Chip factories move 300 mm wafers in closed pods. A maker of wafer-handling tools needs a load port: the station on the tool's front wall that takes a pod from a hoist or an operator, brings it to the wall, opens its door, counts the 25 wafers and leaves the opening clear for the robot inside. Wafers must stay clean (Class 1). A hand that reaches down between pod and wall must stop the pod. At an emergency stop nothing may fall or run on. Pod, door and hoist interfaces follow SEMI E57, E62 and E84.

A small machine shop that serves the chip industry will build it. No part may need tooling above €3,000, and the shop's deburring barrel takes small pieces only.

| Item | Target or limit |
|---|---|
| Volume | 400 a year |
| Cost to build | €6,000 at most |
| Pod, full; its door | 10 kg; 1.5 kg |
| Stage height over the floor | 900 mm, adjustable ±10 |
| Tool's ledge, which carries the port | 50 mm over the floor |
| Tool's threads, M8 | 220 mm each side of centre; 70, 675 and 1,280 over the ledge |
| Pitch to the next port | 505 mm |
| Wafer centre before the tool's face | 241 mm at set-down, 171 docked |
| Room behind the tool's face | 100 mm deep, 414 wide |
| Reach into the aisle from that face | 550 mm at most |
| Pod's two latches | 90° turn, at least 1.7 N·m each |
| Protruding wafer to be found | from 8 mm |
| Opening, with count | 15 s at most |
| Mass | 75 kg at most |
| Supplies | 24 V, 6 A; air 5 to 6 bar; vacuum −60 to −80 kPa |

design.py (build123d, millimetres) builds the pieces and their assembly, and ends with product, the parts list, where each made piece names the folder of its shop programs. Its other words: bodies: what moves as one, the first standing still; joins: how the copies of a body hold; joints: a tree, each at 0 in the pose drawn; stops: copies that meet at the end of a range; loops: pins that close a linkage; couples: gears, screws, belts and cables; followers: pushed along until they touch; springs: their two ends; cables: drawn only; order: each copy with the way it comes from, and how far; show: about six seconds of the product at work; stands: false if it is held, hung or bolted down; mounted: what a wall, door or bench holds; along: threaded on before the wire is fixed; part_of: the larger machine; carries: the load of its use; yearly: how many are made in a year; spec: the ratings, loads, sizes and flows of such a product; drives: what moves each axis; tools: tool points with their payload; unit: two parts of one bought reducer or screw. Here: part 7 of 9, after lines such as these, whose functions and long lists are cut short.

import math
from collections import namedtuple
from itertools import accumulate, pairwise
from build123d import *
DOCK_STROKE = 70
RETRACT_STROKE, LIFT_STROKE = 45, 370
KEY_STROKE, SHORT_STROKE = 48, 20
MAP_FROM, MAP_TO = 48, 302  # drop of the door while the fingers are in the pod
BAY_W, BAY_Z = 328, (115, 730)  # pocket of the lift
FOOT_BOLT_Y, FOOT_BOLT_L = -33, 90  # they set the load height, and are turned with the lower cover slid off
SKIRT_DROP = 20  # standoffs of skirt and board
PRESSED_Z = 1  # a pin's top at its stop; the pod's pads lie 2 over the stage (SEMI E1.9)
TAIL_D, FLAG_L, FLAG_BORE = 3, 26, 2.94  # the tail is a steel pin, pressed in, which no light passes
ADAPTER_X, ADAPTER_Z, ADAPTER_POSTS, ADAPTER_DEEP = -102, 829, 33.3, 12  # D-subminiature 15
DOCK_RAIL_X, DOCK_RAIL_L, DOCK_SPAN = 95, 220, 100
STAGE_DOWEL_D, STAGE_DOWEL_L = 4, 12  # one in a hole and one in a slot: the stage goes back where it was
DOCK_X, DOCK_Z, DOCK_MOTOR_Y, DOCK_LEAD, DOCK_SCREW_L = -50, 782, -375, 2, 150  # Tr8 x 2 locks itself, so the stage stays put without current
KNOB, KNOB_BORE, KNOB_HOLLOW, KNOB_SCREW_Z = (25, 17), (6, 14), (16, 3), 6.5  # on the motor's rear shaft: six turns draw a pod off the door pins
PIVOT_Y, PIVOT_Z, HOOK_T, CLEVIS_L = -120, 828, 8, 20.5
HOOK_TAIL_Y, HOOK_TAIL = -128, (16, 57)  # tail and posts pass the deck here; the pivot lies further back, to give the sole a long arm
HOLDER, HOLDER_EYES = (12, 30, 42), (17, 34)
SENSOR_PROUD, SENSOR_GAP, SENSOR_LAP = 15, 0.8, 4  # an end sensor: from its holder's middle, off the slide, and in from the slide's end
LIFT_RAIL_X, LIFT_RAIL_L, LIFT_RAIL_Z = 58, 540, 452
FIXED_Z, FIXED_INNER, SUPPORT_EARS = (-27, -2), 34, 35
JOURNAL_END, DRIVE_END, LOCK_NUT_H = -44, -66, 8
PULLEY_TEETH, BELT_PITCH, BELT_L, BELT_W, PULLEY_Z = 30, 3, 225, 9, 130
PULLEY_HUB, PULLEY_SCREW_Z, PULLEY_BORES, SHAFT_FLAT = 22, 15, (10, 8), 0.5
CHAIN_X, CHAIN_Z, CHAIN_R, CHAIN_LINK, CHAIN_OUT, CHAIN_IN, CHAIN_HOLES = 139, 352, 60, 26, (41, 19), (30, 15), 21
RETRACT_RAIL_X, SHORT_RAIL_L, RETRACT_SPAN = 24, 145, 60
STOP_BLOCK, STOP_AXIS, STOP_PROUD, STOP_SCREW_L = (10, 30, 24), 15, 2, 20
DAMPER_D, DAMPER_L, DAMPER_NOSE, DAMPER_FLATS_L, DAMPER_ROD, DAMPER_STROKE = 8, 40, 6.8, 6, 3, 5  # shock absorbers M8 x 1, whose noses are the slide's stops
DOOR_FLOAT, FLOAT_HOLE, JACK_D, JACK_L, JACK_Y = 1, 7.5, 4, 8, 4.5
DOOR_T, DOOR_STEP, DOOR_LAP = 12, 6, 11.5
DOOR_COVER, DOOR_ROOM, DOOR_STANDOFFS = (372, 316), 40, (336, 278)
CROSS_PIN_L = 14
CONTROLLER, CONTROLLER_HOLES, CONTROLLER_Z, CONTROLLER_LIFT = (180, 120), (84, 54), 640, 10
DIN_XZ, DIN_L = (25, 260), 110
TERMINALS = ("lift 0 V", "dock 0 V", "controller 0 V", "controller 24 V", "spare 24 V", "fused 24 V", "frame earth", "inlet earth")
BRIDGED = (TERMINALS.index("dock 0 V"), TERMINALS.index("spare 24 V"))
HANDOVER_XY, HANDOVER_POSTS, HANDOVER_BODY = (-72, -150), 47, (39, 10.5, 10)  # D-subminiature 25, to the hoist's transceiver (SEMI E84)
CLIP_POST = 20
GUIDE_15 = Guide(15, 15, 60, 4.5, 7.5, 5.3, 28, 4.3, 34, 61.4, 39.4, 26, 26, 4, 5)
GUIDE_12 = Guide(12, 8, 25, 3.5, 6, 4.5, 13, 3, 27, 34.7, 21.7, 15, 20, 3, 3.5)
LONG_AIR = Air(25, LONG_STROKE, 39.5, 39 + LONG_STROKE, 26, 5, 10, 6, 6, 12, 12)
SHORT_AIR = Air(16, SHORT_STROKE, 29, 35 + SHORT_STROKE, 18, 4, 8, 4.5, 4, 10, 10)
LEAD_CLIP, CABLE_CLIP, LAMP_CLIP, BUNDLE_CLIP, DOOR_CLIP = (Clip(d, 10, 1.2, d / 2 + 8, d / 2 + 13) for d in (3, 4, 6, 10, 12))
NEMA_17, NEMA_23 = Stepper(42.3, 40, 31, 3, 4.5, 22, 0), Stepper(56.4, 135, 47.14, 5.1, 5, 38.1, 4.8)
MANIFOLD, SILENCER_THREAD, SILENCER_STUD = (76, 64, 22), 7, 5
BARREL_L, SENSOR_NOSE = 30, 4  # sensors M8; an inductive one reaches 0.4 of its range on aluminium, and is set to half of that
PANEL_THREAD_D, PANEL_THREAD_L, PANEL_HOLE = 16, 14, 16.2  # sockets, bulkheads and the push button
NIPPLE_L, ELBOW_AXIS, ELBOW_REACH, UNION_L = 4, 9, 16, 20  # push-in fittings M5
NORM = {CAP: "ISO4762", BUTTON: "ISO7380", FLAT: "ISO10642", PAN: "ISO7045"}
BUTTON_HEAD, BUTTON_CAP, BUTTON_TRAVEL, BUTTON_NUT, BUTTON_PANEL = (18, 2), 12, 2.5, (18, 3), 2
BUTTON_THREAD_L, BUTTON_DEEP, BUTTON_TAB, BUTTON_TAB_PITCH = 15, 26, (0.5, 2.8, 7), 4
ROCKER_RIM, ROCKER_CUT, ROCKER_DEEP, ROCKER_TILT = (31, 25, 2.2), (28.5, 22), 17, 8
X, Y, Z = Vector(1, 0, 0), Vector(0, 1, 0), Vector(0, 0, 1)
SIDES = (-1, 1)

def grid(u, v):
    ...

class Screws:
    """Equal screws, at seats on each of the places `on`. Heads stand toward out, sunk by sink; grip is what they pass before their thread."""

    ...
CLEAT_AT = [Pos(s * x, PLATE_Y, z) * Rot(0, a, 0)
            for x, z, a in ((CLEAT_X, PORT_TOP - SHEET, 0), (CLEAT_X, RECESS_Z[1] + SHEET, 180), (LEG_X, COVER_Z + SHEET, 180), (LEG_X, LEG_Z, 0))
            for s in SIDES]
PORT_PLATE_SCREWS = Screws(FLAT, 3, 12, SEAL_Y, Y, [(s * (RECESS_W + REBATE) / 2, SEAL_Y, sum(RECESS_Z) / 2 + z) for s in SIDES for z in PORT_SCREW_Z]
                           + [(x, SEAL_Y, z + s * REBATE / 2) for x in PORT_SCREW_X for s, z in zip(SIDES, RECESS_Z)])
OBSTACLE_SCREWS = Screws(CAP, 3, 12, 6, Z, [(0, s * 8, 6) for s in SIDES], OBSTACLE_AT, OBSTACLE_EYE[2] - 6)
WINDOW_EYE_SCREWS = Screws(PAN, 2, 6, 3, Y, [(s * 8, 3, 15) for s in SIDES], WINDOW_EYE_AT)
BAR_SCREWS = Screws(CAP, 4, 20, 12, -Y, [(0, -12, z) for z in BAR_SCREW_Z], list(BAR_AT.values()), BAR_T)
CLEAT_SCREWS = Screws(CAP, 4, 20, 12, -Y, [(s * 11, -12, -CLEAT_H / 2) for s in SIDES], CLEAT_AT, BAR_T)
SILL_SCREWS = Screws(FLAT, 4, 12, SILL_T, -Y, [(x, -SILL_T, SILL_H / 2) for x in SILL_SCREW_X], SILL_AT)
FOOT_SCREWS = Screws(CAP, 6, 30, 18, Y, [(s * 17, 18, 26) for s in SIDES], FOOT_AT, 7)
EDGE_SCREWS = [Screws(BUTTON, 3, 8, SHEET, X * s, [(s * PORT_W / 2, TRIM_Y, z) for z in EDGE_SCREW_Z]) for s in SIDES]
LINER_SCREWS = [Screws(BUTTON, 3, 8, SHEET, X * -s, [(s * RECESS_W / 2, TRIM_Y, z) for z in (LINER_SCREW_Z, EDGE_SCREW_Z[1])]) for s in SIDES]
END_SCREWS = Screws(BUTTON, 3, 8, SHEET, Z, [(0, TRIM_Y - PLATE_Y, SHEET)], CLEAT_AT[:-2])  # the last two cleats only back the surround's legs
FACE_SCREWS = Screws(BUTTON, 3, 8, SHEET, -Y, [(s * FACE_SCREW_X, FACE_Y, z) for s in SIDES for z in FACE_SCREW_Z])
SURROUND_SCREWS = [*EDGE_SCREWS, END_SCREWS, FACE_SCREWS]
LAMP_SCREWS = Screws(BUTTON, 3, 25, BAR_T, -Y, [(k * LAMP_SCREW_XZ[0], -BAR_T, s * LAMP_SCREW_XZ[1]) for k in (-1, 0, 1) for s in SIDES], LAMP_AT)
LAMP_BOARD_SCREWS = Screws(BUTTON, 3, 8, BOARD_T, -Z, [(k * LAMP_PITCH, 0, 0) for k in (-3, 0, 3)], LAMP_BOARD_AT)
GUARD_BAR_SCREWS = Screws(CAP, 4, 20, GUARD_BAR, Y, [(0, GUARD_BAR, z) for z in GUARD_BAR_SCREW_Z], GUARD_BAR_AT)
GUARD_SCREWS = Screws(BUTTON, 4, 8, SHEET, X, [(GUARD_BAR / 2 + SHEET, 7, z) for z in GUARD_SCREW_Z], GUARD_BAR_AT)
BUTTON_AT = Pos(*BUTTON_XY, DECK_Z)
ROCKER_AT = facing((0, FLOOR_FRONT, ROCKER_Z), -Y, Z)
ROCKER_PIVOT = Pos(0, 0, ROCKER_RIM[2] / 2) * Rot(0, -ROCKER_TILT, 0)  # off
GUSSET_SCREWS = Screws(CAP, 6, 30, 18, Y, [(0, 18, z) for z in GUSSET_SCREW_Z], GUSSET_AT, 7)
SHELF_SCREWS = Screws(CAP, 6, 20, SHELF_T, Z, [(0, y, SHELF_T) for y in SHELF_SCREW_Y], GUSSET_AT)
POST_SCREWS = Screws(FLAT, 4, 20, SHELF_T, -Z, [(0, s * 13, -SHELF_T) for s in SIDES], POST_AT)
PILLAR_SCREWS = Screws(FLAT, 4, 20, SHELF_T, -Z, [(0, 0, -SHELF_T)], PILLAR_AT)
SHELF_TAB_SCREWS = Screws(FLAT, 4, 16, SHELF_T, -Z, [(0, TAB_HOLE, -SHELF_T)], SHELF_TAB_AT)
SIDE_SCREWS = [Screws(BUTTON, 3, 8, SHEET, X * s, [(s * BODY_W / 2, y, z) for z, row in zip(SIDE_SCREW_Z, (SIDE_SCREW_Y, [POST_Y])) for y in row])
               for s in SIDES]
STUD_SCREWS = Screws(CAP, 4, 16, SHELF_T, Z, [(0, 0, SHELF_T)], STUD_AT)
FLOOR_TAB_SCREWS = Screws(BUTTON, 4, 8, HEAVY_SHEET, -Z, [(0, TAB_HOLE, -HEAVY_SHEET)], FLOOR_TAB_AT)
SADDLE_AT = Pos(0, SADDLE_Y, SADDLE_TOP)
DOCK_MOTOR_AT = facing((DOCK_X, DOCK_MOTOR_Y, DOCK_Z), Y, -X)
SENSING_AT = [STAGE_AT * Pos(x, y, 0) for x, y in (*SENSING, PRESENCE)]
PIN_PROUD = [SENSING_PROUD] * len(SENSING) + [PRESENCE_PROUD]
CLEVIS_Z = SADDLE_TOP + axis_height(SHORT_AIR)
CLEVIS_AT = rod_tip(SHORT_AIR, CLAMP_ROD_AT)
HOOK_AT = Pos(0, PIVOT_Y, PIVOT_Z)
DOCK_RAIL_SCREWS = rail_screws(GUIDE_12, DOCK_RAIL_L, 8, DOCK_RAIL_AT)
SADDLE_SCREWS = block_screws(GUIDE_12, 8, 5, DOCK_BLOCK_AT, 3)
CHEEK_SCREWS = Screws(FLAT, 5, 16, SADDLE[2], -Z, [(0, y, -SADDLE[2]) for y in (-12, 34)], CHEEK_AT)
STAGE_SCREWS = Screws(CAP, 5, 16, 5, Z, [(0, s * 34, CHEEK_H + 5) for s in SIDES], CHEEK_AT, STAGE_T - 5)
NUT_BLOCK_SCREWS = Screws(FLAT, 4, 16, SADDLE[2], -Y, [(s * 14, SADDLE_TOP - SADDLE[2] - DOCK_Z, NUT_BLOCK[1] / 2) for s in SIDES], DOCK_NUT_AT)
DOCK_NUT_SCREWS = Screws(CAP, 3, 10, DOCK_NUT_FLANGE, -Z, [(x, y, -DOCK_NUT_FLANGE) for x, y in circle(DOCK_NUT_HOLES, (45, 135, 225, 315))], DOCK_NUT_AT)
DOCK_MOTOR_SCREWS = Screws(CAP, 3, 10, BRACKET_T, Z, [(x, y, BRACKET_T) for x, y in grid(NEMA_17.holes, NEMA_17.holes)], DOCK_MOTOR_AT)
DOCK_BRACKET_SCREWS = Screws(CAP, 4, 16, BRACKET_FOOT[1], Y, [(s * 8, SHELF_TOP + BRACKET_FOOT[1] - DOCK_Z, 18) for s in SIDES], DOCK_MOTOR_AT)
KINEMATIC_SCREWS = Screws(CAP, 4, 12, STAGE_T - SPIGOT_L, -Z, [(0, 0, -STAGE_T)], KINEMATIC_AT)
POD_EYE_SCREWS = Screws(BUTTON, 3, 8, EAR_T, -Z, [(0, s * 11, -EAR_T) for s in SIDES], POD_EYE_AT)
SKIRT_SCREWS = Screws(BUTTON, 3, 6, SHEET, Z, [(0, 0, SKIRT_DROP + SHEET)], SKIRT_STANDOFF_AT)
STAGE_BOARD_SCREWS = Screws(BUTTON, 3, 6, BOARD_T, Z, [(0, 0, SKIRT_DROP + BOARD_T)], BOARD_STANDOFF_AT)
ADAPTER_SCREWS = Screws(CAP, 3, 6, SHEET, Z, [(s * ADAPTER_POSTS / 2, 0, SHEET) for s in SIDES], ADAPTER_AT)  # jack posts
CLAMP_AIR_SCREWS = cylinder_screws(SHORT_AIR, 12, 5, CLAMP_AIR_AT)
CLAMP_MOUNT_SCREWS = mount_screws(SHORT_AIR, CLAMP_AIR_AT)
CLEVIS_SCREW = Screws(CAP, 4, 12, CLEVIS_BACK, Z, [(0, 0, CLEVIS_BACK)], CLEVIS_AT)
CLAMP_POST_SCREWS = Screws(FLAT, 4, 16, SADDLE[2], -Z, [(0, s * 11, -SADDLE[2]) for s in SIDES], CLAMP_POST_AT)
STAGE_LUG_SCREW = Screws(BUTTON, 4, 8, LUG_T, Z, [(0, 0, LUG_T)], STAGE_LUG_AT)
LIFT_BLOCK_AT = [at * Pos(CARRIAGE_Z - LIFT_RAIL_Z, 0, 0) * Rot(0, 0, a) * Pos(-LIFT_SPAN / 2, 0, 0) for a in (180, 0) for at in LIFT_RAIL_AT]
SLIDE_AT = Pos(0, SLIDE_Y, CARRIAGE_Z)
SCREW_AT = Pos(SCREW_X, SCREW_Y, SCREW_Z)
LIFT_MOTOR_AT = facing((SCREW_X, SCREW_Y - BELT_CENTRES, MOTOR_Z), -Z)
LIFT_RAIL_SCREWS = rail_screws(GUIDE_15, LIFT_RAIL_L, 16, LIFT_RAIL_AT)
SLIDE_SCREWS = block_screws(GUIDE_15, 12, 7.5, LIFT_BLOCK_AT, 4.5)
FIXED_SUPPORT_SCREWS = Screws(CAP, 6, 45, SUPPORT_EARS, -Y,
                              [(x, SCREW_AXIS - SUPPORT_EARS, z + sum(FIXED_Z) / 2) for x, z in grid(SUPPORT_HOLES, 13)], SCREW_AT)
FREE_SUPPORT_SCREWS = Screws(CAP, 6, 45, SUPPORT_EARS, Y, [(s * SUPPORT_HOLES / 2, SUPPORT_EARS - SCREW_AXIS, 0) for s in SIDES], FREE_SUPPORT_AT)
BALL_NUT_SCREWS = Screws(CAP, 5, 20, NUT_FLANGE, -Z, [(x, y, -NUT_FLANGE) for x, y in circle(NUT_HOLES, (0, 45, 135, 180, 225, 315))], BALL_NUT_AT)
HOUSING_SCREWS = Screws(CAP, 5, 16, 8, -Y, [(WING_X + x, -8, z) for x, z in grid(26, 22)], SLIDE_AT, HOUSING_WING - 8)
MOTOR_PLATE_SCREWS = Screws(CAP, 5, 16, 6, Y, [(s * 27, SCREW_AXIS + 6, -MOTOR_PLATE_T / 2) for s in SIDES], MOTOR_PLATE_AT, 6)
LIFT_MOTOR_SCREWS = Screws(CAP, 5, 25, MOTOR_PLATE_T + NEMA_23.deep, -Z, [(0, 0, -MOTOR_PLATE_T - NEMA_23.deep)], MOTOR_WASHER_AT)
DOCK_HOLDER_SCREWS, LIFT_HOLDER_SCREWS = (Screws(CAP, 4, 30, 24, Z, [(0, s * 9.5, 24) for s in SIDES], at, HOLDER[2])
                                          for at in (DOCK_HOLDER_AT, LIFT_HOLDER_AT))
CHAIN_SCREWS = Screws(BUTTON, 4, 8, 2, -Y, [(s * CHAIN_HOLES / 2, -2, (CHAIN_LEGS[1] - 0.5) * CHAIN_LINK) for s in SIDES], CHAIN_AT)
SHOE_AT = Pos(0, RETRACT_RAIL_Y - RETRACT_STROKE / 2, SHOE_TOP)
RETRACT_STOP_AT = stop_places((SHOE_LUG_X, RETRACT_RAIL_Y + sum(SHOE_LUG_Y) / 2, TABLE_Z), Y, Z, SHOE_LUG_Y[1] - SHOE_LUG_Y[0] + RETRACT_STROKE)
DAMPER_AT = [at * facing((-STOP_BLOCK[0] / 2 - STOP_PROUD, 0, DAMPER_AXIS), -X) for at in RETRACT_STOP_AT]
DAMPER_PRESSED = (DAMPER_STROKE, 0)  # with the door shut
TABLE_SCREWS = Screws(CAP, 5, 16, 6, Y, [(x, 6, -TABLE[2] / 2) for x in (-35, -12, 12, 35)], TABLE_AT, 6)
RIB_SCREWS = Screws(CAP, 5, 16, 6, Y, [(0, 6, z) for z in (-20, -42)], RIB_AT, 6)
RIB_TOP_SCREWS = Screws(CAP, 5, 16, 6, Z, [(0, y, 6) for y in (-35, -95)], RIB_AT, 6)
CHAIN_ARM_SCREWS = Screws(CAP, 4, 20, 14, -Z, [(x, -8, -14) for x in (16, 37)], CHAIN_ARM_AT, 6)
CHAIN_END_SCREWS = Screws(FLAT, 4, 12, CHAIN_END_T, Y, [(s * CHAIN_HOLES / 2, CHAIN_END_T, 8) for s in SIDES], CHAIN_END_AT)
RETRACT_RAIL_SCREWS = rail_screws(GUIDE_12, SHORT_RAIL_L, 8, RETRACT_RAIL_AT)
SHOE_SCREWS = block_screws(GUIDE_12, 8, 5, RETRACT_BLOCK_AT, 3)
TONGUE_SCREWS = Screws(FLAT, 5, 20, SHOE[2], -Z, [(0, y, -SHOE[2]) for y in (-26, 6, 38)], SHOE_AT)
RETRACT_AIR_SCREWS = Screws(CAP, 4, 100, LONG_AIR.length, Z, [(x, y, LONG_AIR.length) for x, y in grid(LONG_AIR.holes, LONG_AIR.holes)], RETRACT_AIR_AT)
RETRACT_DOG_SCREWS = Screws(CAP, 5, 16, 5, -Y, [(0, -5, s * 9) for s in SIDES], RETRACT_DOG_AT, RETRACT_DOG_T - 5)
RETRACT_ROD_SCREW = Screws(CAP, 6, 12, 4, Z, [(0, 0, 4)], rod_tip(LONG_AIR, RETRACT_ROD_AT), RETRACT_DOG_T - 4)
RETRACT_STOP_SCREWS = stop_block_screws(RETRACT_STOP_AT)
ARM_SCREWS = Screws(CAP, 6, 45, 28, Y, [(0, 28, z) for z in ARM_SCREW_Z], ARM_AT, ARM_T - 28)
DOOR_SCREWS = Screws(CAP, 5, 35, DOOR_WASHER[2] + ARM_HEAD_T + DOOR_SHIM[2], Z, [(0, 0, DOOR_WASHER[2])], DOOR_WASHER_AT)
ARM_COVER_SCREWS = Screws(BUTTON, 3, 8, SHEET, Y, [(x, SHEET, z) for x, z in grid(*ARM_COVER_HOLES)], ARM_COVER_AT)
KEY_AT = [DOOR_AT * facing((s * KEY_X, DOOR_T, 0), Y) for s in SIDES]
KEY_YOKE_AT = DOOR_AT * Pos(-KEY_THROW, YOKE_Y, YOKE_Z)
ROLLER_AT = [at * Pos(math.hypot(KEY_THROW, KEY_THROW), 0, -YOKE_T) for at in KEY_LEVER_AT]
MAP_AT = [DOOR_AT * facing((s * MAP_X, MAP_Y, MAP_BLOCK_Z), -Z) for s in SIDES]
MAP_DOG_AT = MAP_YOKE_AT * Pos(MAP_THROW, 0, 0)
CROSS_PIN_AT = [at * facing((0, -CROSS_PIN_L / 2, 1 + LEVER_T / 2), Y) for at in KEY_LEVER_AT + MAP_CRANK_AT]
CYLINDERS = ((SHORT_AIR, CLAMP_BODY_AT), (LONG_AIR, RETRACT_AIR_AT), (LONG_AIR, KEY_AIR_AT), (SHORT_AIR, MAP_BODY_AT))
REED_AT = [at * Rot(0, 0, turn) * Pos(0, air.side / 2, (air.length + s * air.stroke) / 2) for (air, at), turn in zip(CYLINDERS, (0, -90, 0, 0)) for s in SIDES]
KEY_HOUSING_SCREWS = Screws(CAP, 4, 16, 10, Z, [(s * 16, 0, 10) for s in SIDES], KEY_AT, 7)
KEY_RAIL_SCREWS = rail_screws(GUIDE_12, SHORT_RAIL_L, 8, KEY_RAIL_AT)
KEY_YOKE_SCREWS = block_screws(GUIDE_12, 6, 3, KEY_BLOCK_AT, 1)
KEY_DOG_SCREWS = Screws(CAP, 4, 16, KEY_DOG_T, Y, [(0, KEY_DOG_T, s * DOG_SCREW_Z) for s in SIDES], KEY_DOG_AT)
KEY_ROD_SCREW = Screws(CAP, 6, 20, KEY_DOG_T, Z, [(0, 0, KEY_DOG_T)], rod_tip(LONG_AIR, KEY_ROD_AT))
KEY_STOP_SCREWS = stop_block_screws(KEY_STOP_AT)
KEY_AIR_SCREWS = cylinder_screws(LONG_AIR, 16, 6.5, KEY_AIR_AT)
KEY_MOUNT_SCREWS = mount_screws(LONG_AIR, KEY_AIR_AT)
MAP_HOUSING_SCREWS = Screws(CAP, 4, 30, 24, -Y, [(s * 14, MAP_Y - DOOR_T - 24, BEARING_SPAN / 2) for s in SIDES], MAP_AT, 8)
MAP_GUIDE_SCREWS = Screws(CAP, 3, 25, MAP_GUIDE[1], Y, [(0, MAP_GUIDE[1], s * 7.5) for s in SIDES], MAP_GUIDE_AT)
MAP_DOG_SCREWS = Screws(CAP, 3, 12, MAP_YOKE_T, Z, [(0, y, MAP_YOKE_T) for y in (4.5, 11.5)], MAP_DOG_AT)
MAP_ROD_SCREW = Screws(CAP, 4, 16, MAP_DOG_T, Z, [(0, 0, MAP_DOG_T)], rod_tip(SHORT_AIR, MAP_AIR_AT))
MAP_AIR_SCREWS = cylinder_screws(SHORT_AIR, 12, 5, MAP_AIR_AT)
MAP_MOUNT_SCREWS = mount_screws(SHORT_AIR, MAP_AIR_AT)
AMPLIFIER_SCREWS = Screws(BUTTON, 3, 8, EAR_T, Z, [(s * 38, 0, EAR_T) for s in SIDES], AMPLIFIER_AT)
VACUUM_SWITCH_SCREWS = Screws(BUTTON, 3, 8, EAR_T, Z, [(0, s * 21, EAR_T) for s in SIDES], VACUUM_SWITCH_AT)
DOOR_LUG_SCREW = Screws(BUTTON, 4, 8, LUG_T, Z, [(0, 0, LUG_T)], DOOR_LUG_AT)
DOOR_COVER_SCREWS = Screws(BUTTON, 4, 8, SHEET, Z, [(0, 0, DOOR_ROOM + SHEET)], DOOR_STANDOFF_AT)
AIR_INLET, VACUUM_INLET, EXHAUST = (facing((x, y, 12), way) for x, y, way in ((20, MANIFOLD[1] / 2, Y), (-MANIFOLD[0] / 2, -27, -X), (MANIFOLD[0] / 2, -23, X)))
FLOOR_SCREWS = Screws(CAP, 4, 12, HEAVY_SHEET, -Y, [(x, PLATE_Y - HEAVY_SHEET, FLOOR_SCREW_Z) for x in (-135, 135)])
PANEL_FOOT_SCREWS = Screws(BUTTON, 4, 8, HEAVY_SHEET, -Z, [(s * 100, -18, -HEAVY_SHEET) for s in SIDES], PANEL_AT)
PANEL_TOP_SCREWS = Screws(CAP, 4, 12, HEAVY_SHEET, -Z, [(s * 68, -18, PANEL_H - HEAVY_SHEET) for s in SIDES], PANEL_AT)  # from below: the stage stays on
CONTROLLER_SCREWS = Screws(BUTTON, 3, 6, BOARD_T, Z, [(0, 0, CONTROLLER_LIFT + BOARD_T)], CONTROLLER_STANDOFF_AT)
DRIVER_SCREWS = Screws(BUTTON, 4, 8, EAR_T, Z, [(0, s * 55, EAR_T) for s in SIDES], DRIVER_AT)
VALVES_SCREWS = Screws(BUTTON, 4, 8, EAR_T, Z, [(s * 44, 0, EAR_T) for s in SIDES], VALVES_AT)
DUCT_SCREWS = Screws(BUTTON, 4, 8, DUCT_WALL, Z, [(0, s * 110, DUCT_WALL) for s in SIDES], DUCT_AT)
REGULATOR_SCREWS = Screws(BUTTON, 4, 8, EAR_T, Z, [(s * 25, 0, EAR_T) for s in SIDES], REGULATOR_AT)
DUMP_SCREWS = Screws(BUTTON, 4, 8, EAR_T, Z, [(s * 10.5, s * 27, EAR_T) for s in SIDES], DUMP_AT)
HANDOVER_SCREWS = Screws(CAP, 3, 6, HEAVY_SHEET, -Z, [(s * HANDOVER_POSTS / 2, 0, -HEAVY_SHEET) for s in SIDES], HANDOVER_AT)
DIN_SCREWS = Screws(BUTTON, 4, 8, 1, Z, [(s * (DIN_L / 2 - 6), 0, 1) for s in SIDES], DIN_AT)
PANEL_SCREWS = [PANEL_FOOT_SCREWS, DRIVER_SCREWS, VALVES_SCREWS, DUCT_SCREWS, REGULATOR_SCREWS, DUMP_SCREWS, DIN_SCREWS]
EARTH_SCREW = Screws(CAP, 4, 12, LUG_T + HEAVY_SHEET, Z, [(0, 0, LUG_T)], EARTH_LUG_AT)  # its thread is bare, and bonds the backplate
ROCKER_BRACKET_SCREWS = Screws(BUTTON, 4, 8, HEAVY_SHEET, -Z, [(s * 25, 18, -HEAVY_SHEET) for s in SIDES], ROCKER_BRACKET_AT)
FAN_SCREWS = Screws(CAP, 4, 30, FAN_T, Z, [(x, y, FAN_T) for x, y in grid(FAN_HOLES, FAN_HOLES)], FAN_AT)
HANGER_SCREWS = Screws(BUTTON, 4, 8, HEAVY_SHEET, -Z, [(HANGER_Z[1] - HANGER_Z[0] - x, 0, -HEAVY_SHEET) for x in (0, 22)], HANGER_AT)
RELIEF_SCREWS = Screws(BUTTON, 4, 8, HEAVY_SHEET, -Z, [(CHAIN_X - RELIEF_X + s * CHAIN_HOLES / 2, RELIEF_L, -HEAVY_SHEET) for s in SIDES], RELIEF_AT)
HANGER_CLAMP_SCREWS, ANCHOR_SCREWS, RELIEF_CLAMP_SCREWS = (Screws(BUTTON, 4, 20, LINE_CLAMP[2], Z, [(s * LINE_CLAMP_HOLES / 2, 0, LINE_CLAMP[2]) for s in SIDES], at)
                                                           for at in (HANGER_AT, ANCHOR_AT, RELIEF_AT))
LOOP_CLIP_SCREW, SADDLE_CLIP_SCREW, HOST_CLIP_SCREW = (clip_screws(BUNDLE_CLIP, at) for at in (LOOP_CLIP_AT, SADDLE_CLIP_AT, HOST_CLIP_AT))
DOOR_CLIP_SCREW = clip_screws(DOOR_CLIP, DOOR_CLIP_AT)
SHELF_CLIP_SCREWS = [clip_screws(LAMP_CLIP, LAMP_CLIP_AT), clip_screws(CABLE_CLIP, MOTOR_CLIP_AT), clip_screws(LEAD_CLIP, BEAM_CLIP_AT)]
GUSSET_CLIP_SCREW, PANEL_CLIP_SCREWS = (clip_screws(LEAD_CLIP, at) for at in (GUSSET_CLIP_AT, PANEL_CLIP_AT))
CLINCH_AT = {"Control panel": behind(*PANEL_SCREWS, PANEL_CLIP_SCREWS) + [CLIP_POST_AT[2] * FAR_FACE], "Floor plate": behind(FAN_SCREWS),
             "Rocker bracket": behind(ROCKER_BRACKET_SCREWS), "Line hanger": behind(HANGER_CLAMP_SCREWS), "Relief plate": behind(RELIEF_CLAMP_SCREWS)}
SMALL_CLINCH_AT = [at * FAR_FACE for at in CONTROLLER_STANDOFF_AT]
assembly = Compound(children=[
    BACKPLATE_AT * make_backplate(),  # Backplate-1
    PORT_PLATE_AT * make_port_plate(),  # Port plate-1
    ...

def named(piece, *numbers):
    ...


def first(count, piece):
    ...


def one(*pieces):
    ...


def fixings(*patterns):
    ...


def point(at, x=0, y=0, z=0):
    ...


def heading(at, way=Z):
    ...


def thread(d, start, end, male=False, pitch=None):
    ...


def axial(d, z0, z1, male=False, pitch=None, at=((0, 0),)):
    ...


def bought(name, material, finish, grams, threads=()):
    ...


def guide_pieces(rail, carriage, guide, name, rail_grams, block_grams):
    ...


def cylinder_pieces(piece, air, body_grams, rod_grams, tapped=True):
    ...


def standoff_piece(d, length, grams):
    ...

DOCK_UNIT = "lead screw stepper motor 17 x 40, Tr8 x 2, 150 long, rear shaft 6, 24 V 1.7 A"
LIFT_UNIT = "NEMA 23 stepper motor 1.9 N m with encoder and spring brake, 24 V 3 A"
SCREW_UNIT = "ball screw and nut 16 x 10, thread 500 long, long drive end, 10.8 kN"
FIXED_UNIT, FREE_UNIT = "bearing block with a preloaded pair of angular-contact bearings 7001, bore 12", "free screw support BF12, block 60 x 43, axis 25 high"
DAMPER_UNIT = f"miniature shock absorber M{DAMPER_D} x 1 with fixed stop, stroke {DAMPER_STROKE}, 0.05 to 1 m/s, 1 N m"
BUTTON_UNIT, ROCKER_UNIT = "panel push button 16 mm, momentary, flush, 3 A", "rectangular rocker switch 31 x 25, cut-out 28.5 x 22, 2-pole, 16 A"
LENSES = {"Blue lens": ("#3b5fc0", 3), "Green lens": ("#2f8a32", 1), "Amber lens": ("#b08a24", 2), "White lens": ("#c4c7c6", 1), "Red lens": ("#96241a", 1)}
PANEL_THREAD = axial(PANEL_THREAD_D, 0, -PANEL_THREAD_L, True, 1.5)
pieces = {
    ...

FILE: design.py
    **{f"{kind} M{d}x{length}": {"bought": f"{NORM[kind]} M{d}x{length}", "finish": "stainless steel"} for kind, d, length in Screws.placed},
    **{piece: {"bought": name, "finish": "stainless steel"} for piece, name in (
        ("Pulley set screw", "ISO4026 M4x6"), ("Finger set screw", "ISO4026 M3x4"), ("Reed set screw", "ISO4026 M3x4"),
        ("Stop screw", f"ISO4026 M5x{STOP_SCREW_L}"), ("Stop nut", "ISO4032 M5"), ("Motor nut", "ISO7040 M5"), ("Motor washer", "ISO7089 M5"),
        ("Clinch nut M4", "CLINCH M4"), ("Clinch nut M3", "CLINCH M3"),
        ("Shelf dowel", "ISO2338 5x20"), ("Hook pivot", "ISO2338 6x36"), ("Clevis pin", "ISO2338 6x16"),
        ("Rail dowel", "ISO2338 4x12"), ("Keeper pin", "ISO2338 3x16"), ("Locating dowel", "ISO2338 5x16"), ("Dog dowel", "ISO2338 4x16"),
        ("Crank pin", "ISO2338 4x12"), ("Stage dowel", f"ISO2338 {STAGE_DOWEL_D}x{STAGE_DOWEL_L}"), ("Pin flag", f"ISO2338 {TAIL_D}x{FLAG_L}"),
        ("Jack screw", f"ISO4026 M{JACK_D}x{JACK_L}"), ("Knob set screw", "ISO4026 M3x5"), ("Damper nut", f"ISO4035 M{DAMPER_D}x1"))},
    "Pin shim": bought("shim ring 8 x 14 x 1, stainless, DIN 988", "stainless steel", "stainless steel", 0.8),
    "Door shim": bought("laminated shim ring 5.3 x 15 x 0.5, stainless, foils of 0.025", "stainless steel", "stainless steel", 0.6),
    "Door washer": bought("heavy washer 5.3 x 15 x 2, stainless, DIN 7349", "stainless steel", "stainless steel", 2.4),
    "Cross pin": bought(f"hardened dowel pin 3 m6 x {CROSS_PIN_L}, martensitic stainless, ISO 8734", "stainless steel 420", "ground steel", 0.8),
    **{f"Roller {ring} ring": bought("ball bearing MR126ZZ, 6 x 12 x 4", "stainless steel", "stainless steel", grams)
       for ring, grams in (("inner", 0.5), ("outer", 1.2))},
    **{f"Bearing {ring} ring": bought("flanged ball bearing F688ZZ, 8 x 16 x 5", "stainless steel", "stainless steel", grams)
       for ring, grams in (("inner", 1.4), ("outer", 3))},
    "Levelling bolt": {"bought": f"ISO4017 M12x{FOOT_BOLT_L}", "finish": "dark grey steel"},
    "Levelling nut": {"bought": "ISO4032 M12", "finish": "dark grey steel"},
    "Stage standoff": standoff_piece(3, SKIRT_DROP, 4.3),
    "Controller standoff": standoff_piece(3, CONTROLLER_LIFT, 2.2),
    "Door standoff": standoff_piece(4, DOOR_ROOM, 14),
    "Clip standoff": standoff_piece(4, CLIP_POST, 7),
    **{piece: {**bought(f"nylon P-clip {clip.d} mm, {clip.width} wide, M4, black", "pa6", "black plastic", grams), "flexible": True}
       for piece, clip, grams in (("Lead clip", LEAD_CLIP, 0.5), ("Cable clip", CABLE_CLIP, 0.55), ("Multicore clip", LAMP_CLIP, 0.65),
                                  ("Bundle clip", BUNDLE_CLIP, 0.85), ("Door clip", DOOR_CLIP, 0.95))},
    "Clevis bush": bought("plain sleeve bush 6 x 8 x 8, plastic", "acetal (POM)", "dark grey plastic", 0.25),
    "Hook bush": bought("flanged plain bush 6 x 8 x 6, flange 12, plastic", "acetal (POM)", "dark grey plastic", 0.3),
    **guide_pieces("Lift rail", "Lift block", GUIDE_15, f"profile rail and carriage 15, standard, {LIFT_RAIL_L} long, 11.4 kN", 780, 180),
    **guide_pieces("Dock rail", "Dock block", GUIDE_12, f"profile rail and carriage miniature 12, standard, {DOCK_RAIL_L} long, 2.84 kN", 143, 34),
    **guide_pieces("Short rail", "Short rail block", GUIDE_12, f"profile rail and carriage miniature 12, standard, {SHORT_RAIL_L} long, 2.84 kN", 94, 34),
    **cylinder_pieces("Short cylinder", SHORT_AIR, 90, 18),
    **cylinder_pieces("Retract cylinder", LONG_AIR, 226, 49, tapped=False),
    **cylinder_pieces("Key cylinder", LONG_AIR, 226, 49),
    "Dock motor": bought(DOCK_UNIT, "laminated steel", "black paint", 274, axial(NEMA_17.hole, 0, -NEMA_17.deep, at=grid(NEMA_17.holes, NEMA_17.holes))),
    "Dock screw": bought(DOCK_UNIT, "stainless steel 304", "stainless steel", 62, axial(8, 3, DOCK_SCREW_L, True, DOCK_LEAD)),
    "Dock nut": bought(DOCK_UNIT, "brass", "brass", 14, axial(8, -5, 10, pitch=DOCK_LEAD)),
    "Dock knob": bought("control knob with set screw, 25 x 17, 6 mm shaft, aluminium", "aluminium", "anodised aluminium", 19.4,
                        [thread(3, (KNOB_BORE[0] / 2, 0, KNOB_SCREW_Z), (KNOB[0] / 2, 0, KNOB_SCREW_Z))]),
    "Lift motor": bought(LIFT_UNIT, "laminated steel", "black paint", 1500),
    "Lift motor shaft": bought(LIFT_UNIT, "stainless steel 303", "ground steel", 17),
    "Ball screw": bought(SCREW_UNIT, "bearing steel", "bright steel", 780, axial(12, JOURNAL_END, 2 - FIXED_INNER, True, 1)),
    "Ball nut": bought(SCREW_UNIT, "bearing steel", "grey steel", 241),
    "Fixed support": bought(FIXED_UNIT, "steel C45", "blackened steel", 361),
    "Fixed support bearing": bought(FIXED_UNIT, "bearing steel", "ground steel", 39),
    "Free support": bought(FREE_UNIT, "steel C45", "blackened steel", 258),
    "Free support bearing": bought(FREE_UNIT, "bearing steel", "ground steel", 20),
    "Screw circlip": bought("shaft circlip DIN 471 10 x 1, groove 9.6 x 1.1", "spring steel", "blackened spring steel", 0.4),
    "Bearing lock nut": bought("bearing lock nut M12 x 1", "steel C45", "blackened steel", 12, axial(12, 0, LOCK_NUT_H, pitch=1)),
    **{piece: bought(f"timing pulley HTD 3M, {PULLEY_TEETH} teeth, 9 mm belt, short hub, bore {d}", "aluminium", "aluminium", 22,
                     [thread(4, (PULLEY_HUB / 2, 0, PULLEY_SCREW_Z), (d / 2, 0, PULLEY_SCREW_Z))])
       for piece, d in zip(("Screw pulley", "Motor pulley"), PULLEY_BORES)},
    "Lift belt": bought(f"timing belt HTD {BELT_L}-3M-{BELT_W}, glass cords", "rubber", "black rubber", 5),
    "Drag chain": bought(f"drag chain 15 x 30 inside, R {CHAIN_R}, travel {LIFT_STROKE}", "pa6 glass filled", "black plastic", 125),
    "Chain bracket": bought("end bracket for a drag chain 15 x 30, two countersunk holes M4", "pa6 glass filled", "black plastic", 10),
    "Shock absorber": bought(DAMPER_UNIT, "stainless steel", "stainless steel", 10, axial(DAMPER_D, -0.6, DAMPER_FLATS_L - DAMPER_L, True, 1)),
    "Shock absorber rod": bought(DAMPER_UNIT, "hardened steel", "chrome", 1),
    "Two-way throttle": bought("dual flow control elbow M5, meter-in and meter-out, 4 mm tube, 10 bar", "brass", "nickel", 12, axial(5, 0, -NIPPLE_L, True)),
    "Throttle elbow": bought("one-way flow control elbow M5, 4 mm tube, 10 bar", "brass", "nickel", 7, axial(5, 0, -NIPPLE_L, True)),
    "Throttle union": bought("straight one-way flow control M5, 4 mm tube, 10 bar", "brass", "nickel", 9, axial(5, 0, -NIPPLE_L, True)),
    "Silencer": bought("sintered exhaust silencer M7", "bronze", "brass", 7, axial(SILENCER_THREAD, 0, -SILENCER_STUD, True, 1)),
    "Vacuum elbow": bought("compact push-in elbow M5, 4 mm tube", "brass", "nickel", 5, axial(5, 0, -NIPPLE_L, True)),
    "Reed switch": bought("cylinder reed switch for a T-groove, 24 V 0.1 A", "pa66", "black plastic", 2, [thread(3, (0, 0, 5), (0, -4, 5))]),
    "End sensor": bought("inductive sensor M8 x 30 with lock nut, non-flush, 4 mm, PNP 24 V",
                         "stainless steel", "stainless steel", 12, axial(8, SENSOR_NOSE, SENSOR_PROUD + HOLDER[0] / 2, True, 1)),
    "Door sensor": bought("diffuse photoelectric sensor M8 x 30 with lock nut, 10 mm, PNP 24 V",
                          "stainless steel", "white plastic", 10, axial(8, 0, DOOR_T, True, 1)),
    "Window sensor": bought("flat side-view through-beam sensor, 500 mm, PNP 24 V", "pbt", "black plastic", 2),
    "Obstacle sensor": bought("miniature through-beam sensor, 1 m, PNP 24 V", "pbt", "black plastic", 3),
    "Pod sensor": bought("reflective photo sensor, 15 mm, PNP 24 V", "pbt", "black plastic", 5),
    "Fibre head": bought("side-view through-beam optical fibre head 1.5 x 2 x 20, for wafer mapping", "stainless steel", "stainless steel", 0.4),
    "Fibre amplifier": bought("two-channel fibre amplifier with sensor junction, 24 V 1 W", "pc", "black plastic", 50),
    "Adapter socket": bought("D-subminiature socket, 15 ways, M3 flange nuts, 24 V 3 A", "pbt", "#35508f plastic",
                             10, axial(3, 0, -5, at=[(s * ADAPTER_POSTS / 2, 0) for s in SIDES])),
    "Handover socket": bought("D-subminiature socket, 25 ways, with jack posts, 24 V 3 A", "pbt", "black plastic",
                              14, axial(3, 0, 7.5, at=[(s * HANDOVER_POSTS / 2, 0) for s in SIDES])),
    "Push button": bought(BUTTON_UNIT, "stainless steel 304", "dark grey steel", 13.7, axial(PANEL_THREAD_D, 0, -BUTTON_THREAD_L, True, 1)),
    "Button cap": bought(BUTTON_UNIT, "stainless steel 304", "stainless steel", 2.3),
    "Button nut": bought(BUTTON_UNIT, "nickel brass", "nickel", 2.4, axial(PANEL_THREAD_D, -BUTTON_PANEL, -BUTTON_PANEL - BUTTON_NUT[1], pitch=1)),
    "Power switch": bought(ROCKER_UNIT, "pa66", "#4f5458 plastic", 10.9),
    "Power rocker": bought(ROCKER_UNIT, "pa66", "#4f5458 plastic", 3.6),
    "Motor driver": bought("stepper driver with encoder input and brake output, 24 V 4 A", "aluminium", "black paint", 260),
    "Valve terminal": bought("solenoid valve terminal, four 5/3 centre closed, one 3/2 for vacuum, manual overrides, "
                             "three regulator plates, 4 mm push-in, 24 V 4 W", "aluminium", "light grey plastic", 480,
                             [thread(SILENCER_THREAD, point(EXHAUST), point(EXHAUST, z=-SILENCER_STUD - 2), pitch=1)]),
    "Vacuum switch": bought("vacuum switch 0 to -100 kPa on a tee, three 4 mm push-in ports, PNP 24 V", "pbt", "light grey plastic", 35),
    "Filter regulator": bought("filter regulator with gauge, 6 mm push-in, 1 to 7 bar", "aluminium", "light grey paint", 190),
    "Dump valve": bought("soft-start solenoid dump valve 3/2 with pressure switch, 6 mm push-in, 10 bar, 24 V 0.8 W", "aluminium", "light grey paint", 120),
    "Wiring duct": bought("slotted wiring duct 24 x 40 with retaining fingers, 264 long", "pvc", "grey plastic", 45),
    "DIN rail": bought(f"mounting rail EN 60715 35 x 7.5, {DIN_L} long", "steel DC01", "zinc steel", 40),
    "Terminal": bought("rail terminal 2.5 mm2 24 A, spring clamp", "pa66", "grey plastic", 8),
    "Earth terminal": bought("rail earth terminal 2.5 mm2, spring clamp, its foot bonds the rail", "pa66", "#8fb62e plastic", 10),
    "Terminal bridge": bought("insulated plug-in bridge for rail terminals, 3 poles, 24 A", "copper", "red plastic", 2.5),
    "Fuse terminal": bought("rail fuse terminal with fuse 5 x 20, T 6.3 A", "pa66", "black plastic", 18),
    "End clamp": bought("snap-on end clamp for rail 35 x 7.5", "pa66", "grey plastic", 6),
    "Safety relay": bought("force-guided safety relay in a rail socket, 24 V 6 A", "pa66", "yellow plastic", 90),
    "Earth lug": bought("ring terminal M4, 1.5 mm2, tinned copper", "copper", "nickel", 0.8),
    "Exhaust fan": bought("axial fan 60 x 60 x 25, 24 V 2 W, 38 m3/h", "pbt", "black plastic", 60),
    "Power inlet": bought("panel power inlet M12 L, 4 pins and earth, 24 V 16 A", "brass", "nickel", 22, PANEL_THREAD),
    "Signal socket": bought("panel socket M12 A, 12 pins, 30 V 1.5 A", "brass", "nickel", 20, PANEL_THREAD),
    "Bulkhead union": bought("push-in bulkhead elbow union, 6 mm tube, 10 bar", "brass", "nickel", 38, PANEL_THREAD),
    "Panel nut": bought("lock nut M16 x 1.5, 19 across flats", "brass", "nickel", 4, axial(PANEL_THREAD_D, 0, 4, pitch=1.5)),
}

PLUNGERS = first(6, "Sensing pin") + one("Presence pin")
FLAGS = first(len(PLUNGERS), "Pin flag")
FEELERS = [f"sensing pin {k + 1}" for k in range(len(PLUNGERS))]
FEELER_STROKES = [proud - PRESSED_Z for proud in PIN_PROUD]
LENS_COPIES = [name for piece, (_, count) in LENSES.items() for name in first(count, piece)]
HANDS = ("left", "right")
SPINDLES = first(2, "Latch key") + first(2, "Mapper shaft")
HOUSINGS = first(2, "Key housing") + first(2, "Mapper housing")
LEVERS = first(2, "Key lever") + first(2, "Mapper crank")

LEVER_PINS = first(2, "Lever pin") + first(2, "Crank pin")
BARRELS = ["Short cylinder-1", "Retract cylinder-1", "Key cylinder-1", "Short cylinder-2"]
THROTTLES = first(2, "Throttle union") + first(2, "Two-way throttle") + first(2, "Throttle elbow") + named("Throttle union", 3, 4)
RAIL_DEVICES = first(len(TERMINALS) - 2, "Terminal") + first(2, "Earth terminal") + one("Fuse terminal", "Safety relay") + first(2, "End clamp")
CLINCHED = [(sheet, at) for sheet, places in CLINCH_AT.items() for at in places]
CLINCH_NUTS = {sheet: {f"Clinch nut M4-{k + 1}": at for k, (own, at) in enumerate(CLINCHED) if own == sheet} for sheet in CLINCH_AT}
CLINCH_NUTS["Control panel"] |= dict(zip(first(len(SMALL_CLINCH_AT), "Clinch nut M3"), SMALL_CLINCH_AT))
UNCLAMPED_PIN = (PIVOT_Y - HOOK_TAIL_Y + SHORT_STROKE, PIVOT_Z - CLEVIS_Z)  # the clevis pin, before and under the hook's pivot
HOOK_SWING = math.degrees(math.atan2(*UNCLAMPED_PIN) - math.asin((PIVOT_Y - HOOK_TAIL_Y) / math.hypot(*UNCLAMPED_PIN)))
KEY_STOP, RETRACT_STOP = ("Stop block", "Stop screw", "Stop nut"), ("Damper block", "Shock absorber", "Damper nut")
DAMPERS = ("shut damper", "open damper")
DOWELS = {piece: named("Locating dowel", 2 * k + 1, 2 * k + 2) for k, piece in enumerate(("Retract table", "Tongue", "Port door"))}


def spindle(k):
    return [SPINDLES[k], LEVERS[k], LEVER_PINS[k], f"Cross pin-{k + 1}", *named("Bearing inner ring", 2 * k + 1, 2 * k + 2)]


def reeds(k):
    return named("Reed switch", 2 * k + 1, 2 * k + 2) + named("Reed set screw", 2 * k + 1, 2 * k + 2)


def end_stops(kind):
    return [copy for piece in kind for copy in first(2, piece)]


bodies = {
    "frame": one("Backplate"),
    "rocker": one("Power rocker"),
    "button": one("Button cap"),
    "stage": one("Dock saddle", "Nut block", "Dock nut", "Stage plate", "Stage skirt", "Stage board", "Pod sensor",
                 "Adapter socket", "Hook pivot", "Short cylinder", "Short cylinder mount", "Bundle clip")
    + first(4, "Dock block") + first(2, "Stage cheek") + first(2, "Stage dowel") + first(8, "Stage standoff") + first(3, "Kinematic pin") + first(3, "Pin shim")
    + first(7, "Pin cup") + first(7, "Pin spring") + first(2, "Clamp post") + first(2, "Throttle union") + reeds(0) + ["Earth lug-2"]
    + fixings(SADDLE_SCREWS, CHEEK_SCREWS, STAGE_SCREWS, NUT_BLOCK_SCREWS, DOCK_NUT_SCREWS, KINEMATIC_SCREWS, POD_EYE_SCREWS, SKIRT_SCREWS,
              STAGE_BOARD_SCREWS, ADAPTER_SCREWS, CLAMP_AIR_SCREWS, CLAMP_MOUNT_SCREWS, CLAMP_POST_SCREWS, SADDLE_CLIP_SCREW, STAGE_LUG_SCREW),
    "dock screw": one("Dock screw", "Dock knob", "Knob set screw"),
    "clamp rod": one("Short cylinder rod", "Clevis", "Clevis pin", "Clevis bush") + fixings(CLEVIS_SCREW),
    "hook": one("Clamp hook") + first(2, "Hook bush"),
    **{body: [pin, flag] for body, pin, flag in zip(FEELERS, PLUNGERS, FLAGS)},
    "carriage": one("Lift slide", "Ball nut", "Nut housing", "Chain arm", "Retract table", "Table rib", "Retract cylinder", "Relief plate", "Line clamp")
    + one("Chain bracket", "Line insert") + DOWELS["Retract table"]
    + first(4, "Lift block") + first(2, "Short rail") + first(2, "Two-way throttle") + reeds(1) + end_stops(RETRACT_STOP) + list(CLINCH_NUTS["Relief plate"])
    + fixings(SLIDE_SCREWS, BALL_NUT_SCREWS, HOUSING_SCREWS, TABLE_SCREWS, RIB_SCREWS, RIB_TOP_SCREWS, CHAIN_ARM_SCREWS, RETRACT_RAIL_SCREWS,
              RETRACT_AIR_SCREWS, RETRACT_STOP_SCREWS, RELIEF_SCREWS, RELIEF_CLAMP_SCREWS, CHAIN_END_SCREWS),
    **{body: [rod] for body, rod in zip(DAMPERS, first(2, "Shock absorber rod"))},
    "lift screw": one("Ball screw", "Fixed support bearing", "Free support bearing", "Bearing lock nut", "Screw pulley", "Pulley set screw"),
    "lift rotor": one("Lift motor shaft", "Motor pulley") + ["Pulley set screw-2"],
    "door": one("Port door", "Door cover", "Door arm", "Arm cover", "Tongue", "Retract shoe", "Retract dog", "Retract cylinder rod",
                "Key cylinder", "Key cylinder mount", "Fibre amplifier", "Vacuum switch")
    + ["Short rail-3", "Short cylinder-2", "Short cylinder mount-2", "Door clip-1", "Clip standoff-2", "Earth lug-3"]
    + first(3, "Keeper pin") + DOWELS["Tongue"] + DOWELS["Port door"] + first(4, "Door shim") + first(4, "Door washer") + first(2, "Jack screw")
    + first(4, "Short rail block") + first(4, "Door standoff") + first(2, "Suction cup") + first(2, "Door pin") + first(2, "Door sensor")
    + HOUSINGS + first(8, "Bearing outer ring") + first(2, "Yoke guide") + first(2, "Vacuum elbow")
    + first(2, "Throttle elbow") + named("Throttle union", 3, 4) + reeds(2) + reeds(3) + end_stops(KEY_STOP)
    + fixings(SHOE_SCREWS, TONGUE_SCREWS, RETRACT_DOG_SCREWS, RETRACT_ROD_SCREW, ARM_SCREWS, DOOR_SCREWS, ARM_COVER_SCREWS, KEY_HOUSING_SCREWS,
              KEY_RAIL_SCREWS, KEY_AIR_SCREWS, KEY_STOP_SCREWS, KEY_MOUNT_SCREWS, MAP_HOUSING_SCREWS, MAP_GUIDE_SCREWS, MAP_AIR_SCREWS,
              MAP_MOUNT_SCREWS, AMPLIFIER_SCREWS, VACUUM_SWITCH_SCREWS, DOOR_COVER_SCREWS, DOOR_CLIP_SCREW, DOOR_LUG_SCREW),
    "key yoke": one("Key yoke", "Key dog", "Key cylinder rod") + named("Short rail block", 5, 6) + first(2, "Dog dowel")
    + fixings(KEY_YOKE_SCREWS, KEY_DOG_SCREWS, KEY_ROD_SCREW),
    "mapper yoke": one("Mapper yoke", "Mapper dog") + ["Short cylinder rod-2"] + fixings(MAP_DOG_SCREWS, MAP_ROD_SCREW),
    **{f"{hand} key": spindle(k) + [f"Roller inner ring-{k + 1}"] for k, hand in enumerate(HANDS)},
    **{f"{hand} roller": [f"Roller outer ring-{k + 1}"] for k, hand in enumerate(HANDS)},
    **{f"{hand} finger": spindle(k + 2) + [f"Mapper finger-{k + 1}", f"Finger set screw-{k + 1}"] + named("Fibre head", 2 * k + 1, 2 * k + 2)
       for k, hand in enumerate(HANDS)},
}

joins = [
    *([seal, "Backplate-1", "glue"] for seal in first(2, "Side seal") + first(2, "End seal")),
    *([copy, "Lamp housing-1", "glue"] for copy in LENS_COPIES),
    *([tab, "Lower cover-1", "weld"] for tab in first(4, "Cover tab") + first(2, "Cover fork")),  # TIG
    *([tab, "Front shelf cover-1", "weld"] for tab in first(2, "Shelf tab")),
    ["Shelf dowel-1", "Backplate-1", "press"], ["Power switch-1", "Rocker bracket-1", "snap"],
    *([nut, f"{sheet}-1", "press"] for sheet, nuts in CLINCH_NUTS.items() for nut in nuts),
    ["Clevis pin-1", "Clevis-1", "press"], ["Screw circlip-1", "Ball screw-1", "snap"],
    *([f"Stop sleeve-{k}", f"Stop post-{k}", "press"] for k in (1, 2, 3, 4)),
    *([pin, "Shelf plate-1", "press"] for pin in first(2, "Rail dowel")),
    *([f"Stage dowel-{k}", f"Stage cheek-{k}", "press"] for k in (1, 2)),
    *([flag, pin, "press"] for flag, pin in zip(FLAGS, PLUNGERS)),
    *([pin, "Tongue-1", "press"] for pin in first(3, "Keeper pin")),
    *([pin, f"{piece}-1", "press"] for piece, pins in DOWELS.items() for pin in pins),
    *([pin, "Key dog-1", "press"] for pin in first(2, "Dog dowel")),
    *([f"Roller inner ring-{k}", f"Lever pin-{k}", "glue"] for k in (1, 2)),  # retaining compound
    *(["Hook pivot-1", post, "press"] for post in first(2, "Clamp post")),
    *([bush, "Clamp hook-1", "press"] for bush in first(2, "Hook bush")),  # sold oversize for an H7 bore, and drawn as fitted
    *([f"Bearing outer ring-{k + 1}", HOUSINGS[k // 2], "press"] for k in range(8)),
    *([f"Bearing inner ring-{k + 1}", SPINDLES[k // 2], "glue"] for k in range(8)),  # retaining compound
    *([pin, arm, "press"] for pin, arm in zip(LEVER_PINS + first(4, "Cross pin"), LEVERS * 2)),
    *([pin, shaft, "press"] for pin, shaft in zip(first(4, "Cross pin"), SPINDLES)),
    *([f"Fibre head-{k + 1}", f"Mapper finger-{k // 2 + 1}", "glue"] for k in range(4)),
    *([device, "DIN rail-1", "snap"] for device in RAIL_DEVICES),
    # A bridge is plugged into spring contacts
    *([bridge, terminal, "press"] for bridge, k in zip(first(2, "Terminal bridge"), BRIDGED) for terminal in named("Terminal", k, k + 1, k + 2)),
]


def joint(name, kind, on, moves, at, axis, travel=None, **more):
    return {"name": name, "type": kind, "on": on, "moves": moves, "at": point(at), "axis": list(axis), **({"range": travel} if travel else {}), **more}


MAPPING = {"retract": RETRACT_STROKE, "lift": -MAP_FROM}
joints = [
    joint("power", "hinge", "frame", "rocker", ROCKER_AT * ROCKER_PIVOT, -X, [0, 2 * ROCKER_TILT]),
    joint("button", "slide", "frame", "button", BUTTON_AT, -Z, [0, BUTTON_TRAVEL]),
    joint("dock", "slide", "frame", "stage", SADDLE_AT, Y, [-DOCK_STROKE, 0]),
    joint("dock screw", "hinge", "frame", "dock screw", DOCK_MOTOR_AT, Y),
    joint("clamp", "slide", "stage", "clamp rod", CLEVIS_AT, Y, [-SHORT_STROKE, 0]),
    joint("hook", "hinge", "stage", "hook", HOOK_AT, -X, [0, HOOK_SWING]),
    *(joint(body, "slide", "stage", body, at, Z, [-stroke, 0]) for body, at, stroke in zip(FEELERS, SENSING_AT, FEELER_STROKES)),
    joint("lift", "slide", "frame", "carriage", SLIDE_AT, Z, [-LIFT_STROKE, 0], after={"retract": RETRACT_STROKE}),
    joint("lift screw", "hinge", "frame", "lift screw", SCREW_AT, Z),
    joint("lift rotor", "hinge", "frame", "lift rotor", LIFT_MOTOR_AT, Z),
    joint("retract", "slide", "carriage", "door", SHOE_AT, Y, [0, RETRACT_STROKE]),
    *(joint(body, "slide", "carriage", body, at, heading(at), [pressed - DAMPER_STROKE, pressed]) for body, at, pressed in zip(DAMPERS, DAMPER_AT, DAMPER_PRESSED)),
    joint("unlatch", "slide", "door", "key yoke", KEY_YOKE_AT, X, [0, KEY_STROKE]),
    *(joint(f"{hand} key", "hinge", "door", f"{hand} key", at, -Y, [0, 90]) for hand, at in zip(HANDS, KEY_AT)),
    *(joint(f"{hand} roller", "hinge", f"{hand} key", f"{hand} roller", at, Y) for hand, at in zip(HANDS, ROLLER_AT)),
    joint("mapper", "slide", "door", "mapper yoke", MAP_DOG_AT, -X, [0, SHORT_STROKE], after=MAPPING),
    *(joint(f"{hand} finger", "hinge", "door", f"{hand} finger", at, Z * s, [0, 90], after=MAPPING) for hand, at, s in zip(HANDS, MAP_AT, SIDES)),
]


def put(copies, way=None, travel=60):
    step = {"put": [copies] if isinstance(copies, str) else copies}
    return step if way is None else {**step, "from": list(way), "travel": travel}


def lead(copies, *moves):
    return {**put(copies), "path": [list(move) for move in moves]}


def put_along(places, travel):
    """Copies that come in along their own axes: a step for each direction."""
    ways = [heading(at) for at in places.values()]
    return [put([name for name, own in zip(places, ways) if own == way], way, travel) for k, way in enumerate(ways) if way not in ways[:k]]


def drive_in(*patterns, reach=5):
    return [step for pattern in patterns for step in put_along(dict(zip(pattern.names, pattern.places)), pattern.length + pattern.sink + reach)]


def on_side(pattern, side):
    return [name for name, at in zip(pattern.names, pattern.places) if side * at.position.X > 0]


def clinched(sheet):
    return [put(f"{sheet}-1"), *put_along(CLINCH_NUTS[sheet], 5)]


def unit(name, way, travel, *steps):
    """Built on the bench, then fitted."""
    return [{"group": name, "steps": list(steps)}, put(f"@{name}", way, travel)]


def cylinder_steps(k):
    """A cylinder takes its switches and elbows."""
    at = CYLINDERS[k][1]
    return [put([BARRELS[k], BARRELS[k].replace("-", " rod-")]), put(reeds(k)[:2], heading(at), 100),
            put(reeds(k)[2:], heading(REED_AT[2 * k], Y), 20), put(THROTTLES[2 * k:2 * k + 2], heading(at, -Y))]


def stop_steps(kind, places, *inside):
    """Blocks take their stop screws or shock absorbers, and their lock nuts, on the bench."""
    steps = []
    for k, at in enumerate(places, 1):
        holder, stop, nut, *rod = (f"{piece}-{k}" for piece in (*kind, *inside))
        steps += unit(f"{kind[0].lower()} {k}", heading(at), 40, put([stop, *rod]), put(nut, heading(at, -X), 25), put(holder, heading(at, -X), 20))
    return steps


def buffer_steps(way, *numbers):
    """A sleeve goes onto its post from the foot."""
    return [step for k in numbers for step in unit(f"buffer {k}", way, 60, put(f"Stop post-{k}"), put(f"Stop sleeve-{k}", -way))]


def bearing(k):
    return [f"Bearing inner ring-{k}", f"Bearing outer ring-{k}"]


def spindle_steps(k, inward):
    """Bearings into their housing, the shaft through them, the lever pinned on."""
    return [put(HOUSINGS[k]), put(bearing(2 * k + 1), -inward, 20), put(bearing(2 * k + 2), inward, 20), put(SPINDLES[k], -inward), put(LEVERS[k], inward, 20),
            put(f"Cross pin-{k + 1}", heading(CROSS_PIN_AT[k]), 40)]


def key_steps(k):
    roller = [f"Roller inner ring-{k + 1}", f"Roller outer ring-{k + 1}"]
    return [*spindle_steps(k, Y), *unit(f"roller {k + 1}", -Y, 40, put(LEVER_PINS[k]), put(roller, Y, 20))]


def mapper_steps(k):
    return [*spindle_steps(k, -Z), put(LEVER_PINS[k], -Z, 30)]


# Cables and tubes are laid before their clamps, clips and covers go on, and have no steps of their own
order = [
    put("Backplate-1"),
    put("Port plate-1", Y), *drive_in(PORT_PLATE_SCREWS), put(first(2, "Window sensor"), Y), *drive_in(WINDOW_EYE_SCREWS),
    put(first(2, "Obstacle sensor"), -Y), *drive_in(OBSTACLE_SCREWS),
    put("Sill-1", -Y), *drive_in(SILL_SCREWS), put(first(2, "Foot bracket"), -Y), *drive_in(FOOT_SCREWS),
    put(first(2, "Levelling nut"), -Y), put(first(2, "Levelling bolt"), Z, FOOT_BOLT_L),
    put(one("Left bar", "Right bar") + first(len(CLEAT_AT), "Cleat"), -Y), *drive_in(BAR_SCREWS, CLEAT_SCREWS),
    put(first(2, "Recess liner"), -Y), *drive_in(*LINER_SCREWS),

    put(first(2, "Lift rail"), -Y), *drive_in(LIFT_RAIL_SCREWS),
    *(lead(named("Lift block", k + 1, k + 2), Z * (BAY_Z[0] + 33 - LIFT_BLOCK_AT[k].position.Z), Y * -80) for k in (0, 2)),
    *unit("carriage", -Y, 120,
          put("Retract table-1"), put(DOWELS["Retract table"], Y, 20), put("Lift slide-1", Y), *drive_in(TABLE_SCREWS),
          put("Table rib-1", -Z), *drive_in(RIB_SCREWS, RIB_TOP_SCREWS),
          put(first(2, "Short rail"), -Y, 160), *drive_in(RETRACT_RAIL_SCREWS),
          put(named("Short rail block", 1, 2), -Y, 120), put(named("Short rail block", 3, 4), -Y),
          *unit("tongue", -Y, 220, put("Tongue-1"), put(first(3, "Keeper pin"), X, 30), put(DOWELS["Tongue"], Y, 20),
                put("Retract shoe-1", -Z), *drive_in(TONGUE_SCREWS)),
          *drive_in(SHOE_SCREWS),
          *unit("retract cylinder", X, 80, *cylinder_steps(1)),
          *drive_in(RETRACT_AIR_SCREWS), put("Retract dog-1", -Y), *drive_in(RETRACT_DOG_SCREWS, RETRACT_ROD_SCREW)),
    lead(on_side(SLIDE_SCREWS, -1), Y * -80, X * -120), put(on_side(SLIDE_SCREWS, 1), -Y, 112),
    *stop_steps(RETRACT_STOP, RETRACT_STOP_AT, "Shock absorber rod"), *drive_in(RETRACT_STOP_SCREWS),
    *unit("lift screw", -Y, 220,
          put(one("Ball screw", "Ball nut")), put("Nut housing-1", Z, 120), *drive_in(BALL_NUT_SCREWS),
          put(one("Fixed support", "Fixed support bearing"), -Z, 80),
          put("Bearing lock nut-1", -Z), put("Screw pulley-1", -Z), put("Pulley set screw-1", X, 30), put(one("Free support", "Free support bearing"), Z),
          put("Screw circlip-1", Z, 20)),
    *drive_in(FIXED_SUPPORT_SCREWS, FREE_SUPPORT_SCREWS, HOUSING_SCREWS),
    *unit("lift motor", -Y, 200,
          put(one("Lift motor", "Lift motor shaft")), put("Motor plate-1", -Z), *drive_in(LIFT_MOTOR_SCREWS),
          put(first(4, "Motor washer"), -Z, 20), put(first(4, "Motor nut"), -Z, 20), put("Motor pulley-1", -Z), put("Pulley set screw-2", X, 40)),
    *drive_in(MOTOR_PLATE_SCREWS),
    {**put("Lift belt-1"), "in_place": "wound"},  # endless: it is slipped over the flanges while the motor is slid inward
    *buffer_steps(-Y, 3, 4), put(named("Sensor holder", 3, 4), -Y), *drive_in(LIFT_HOLDER_SCREWS), put(named("End sensor", 3, 4), X, 40),
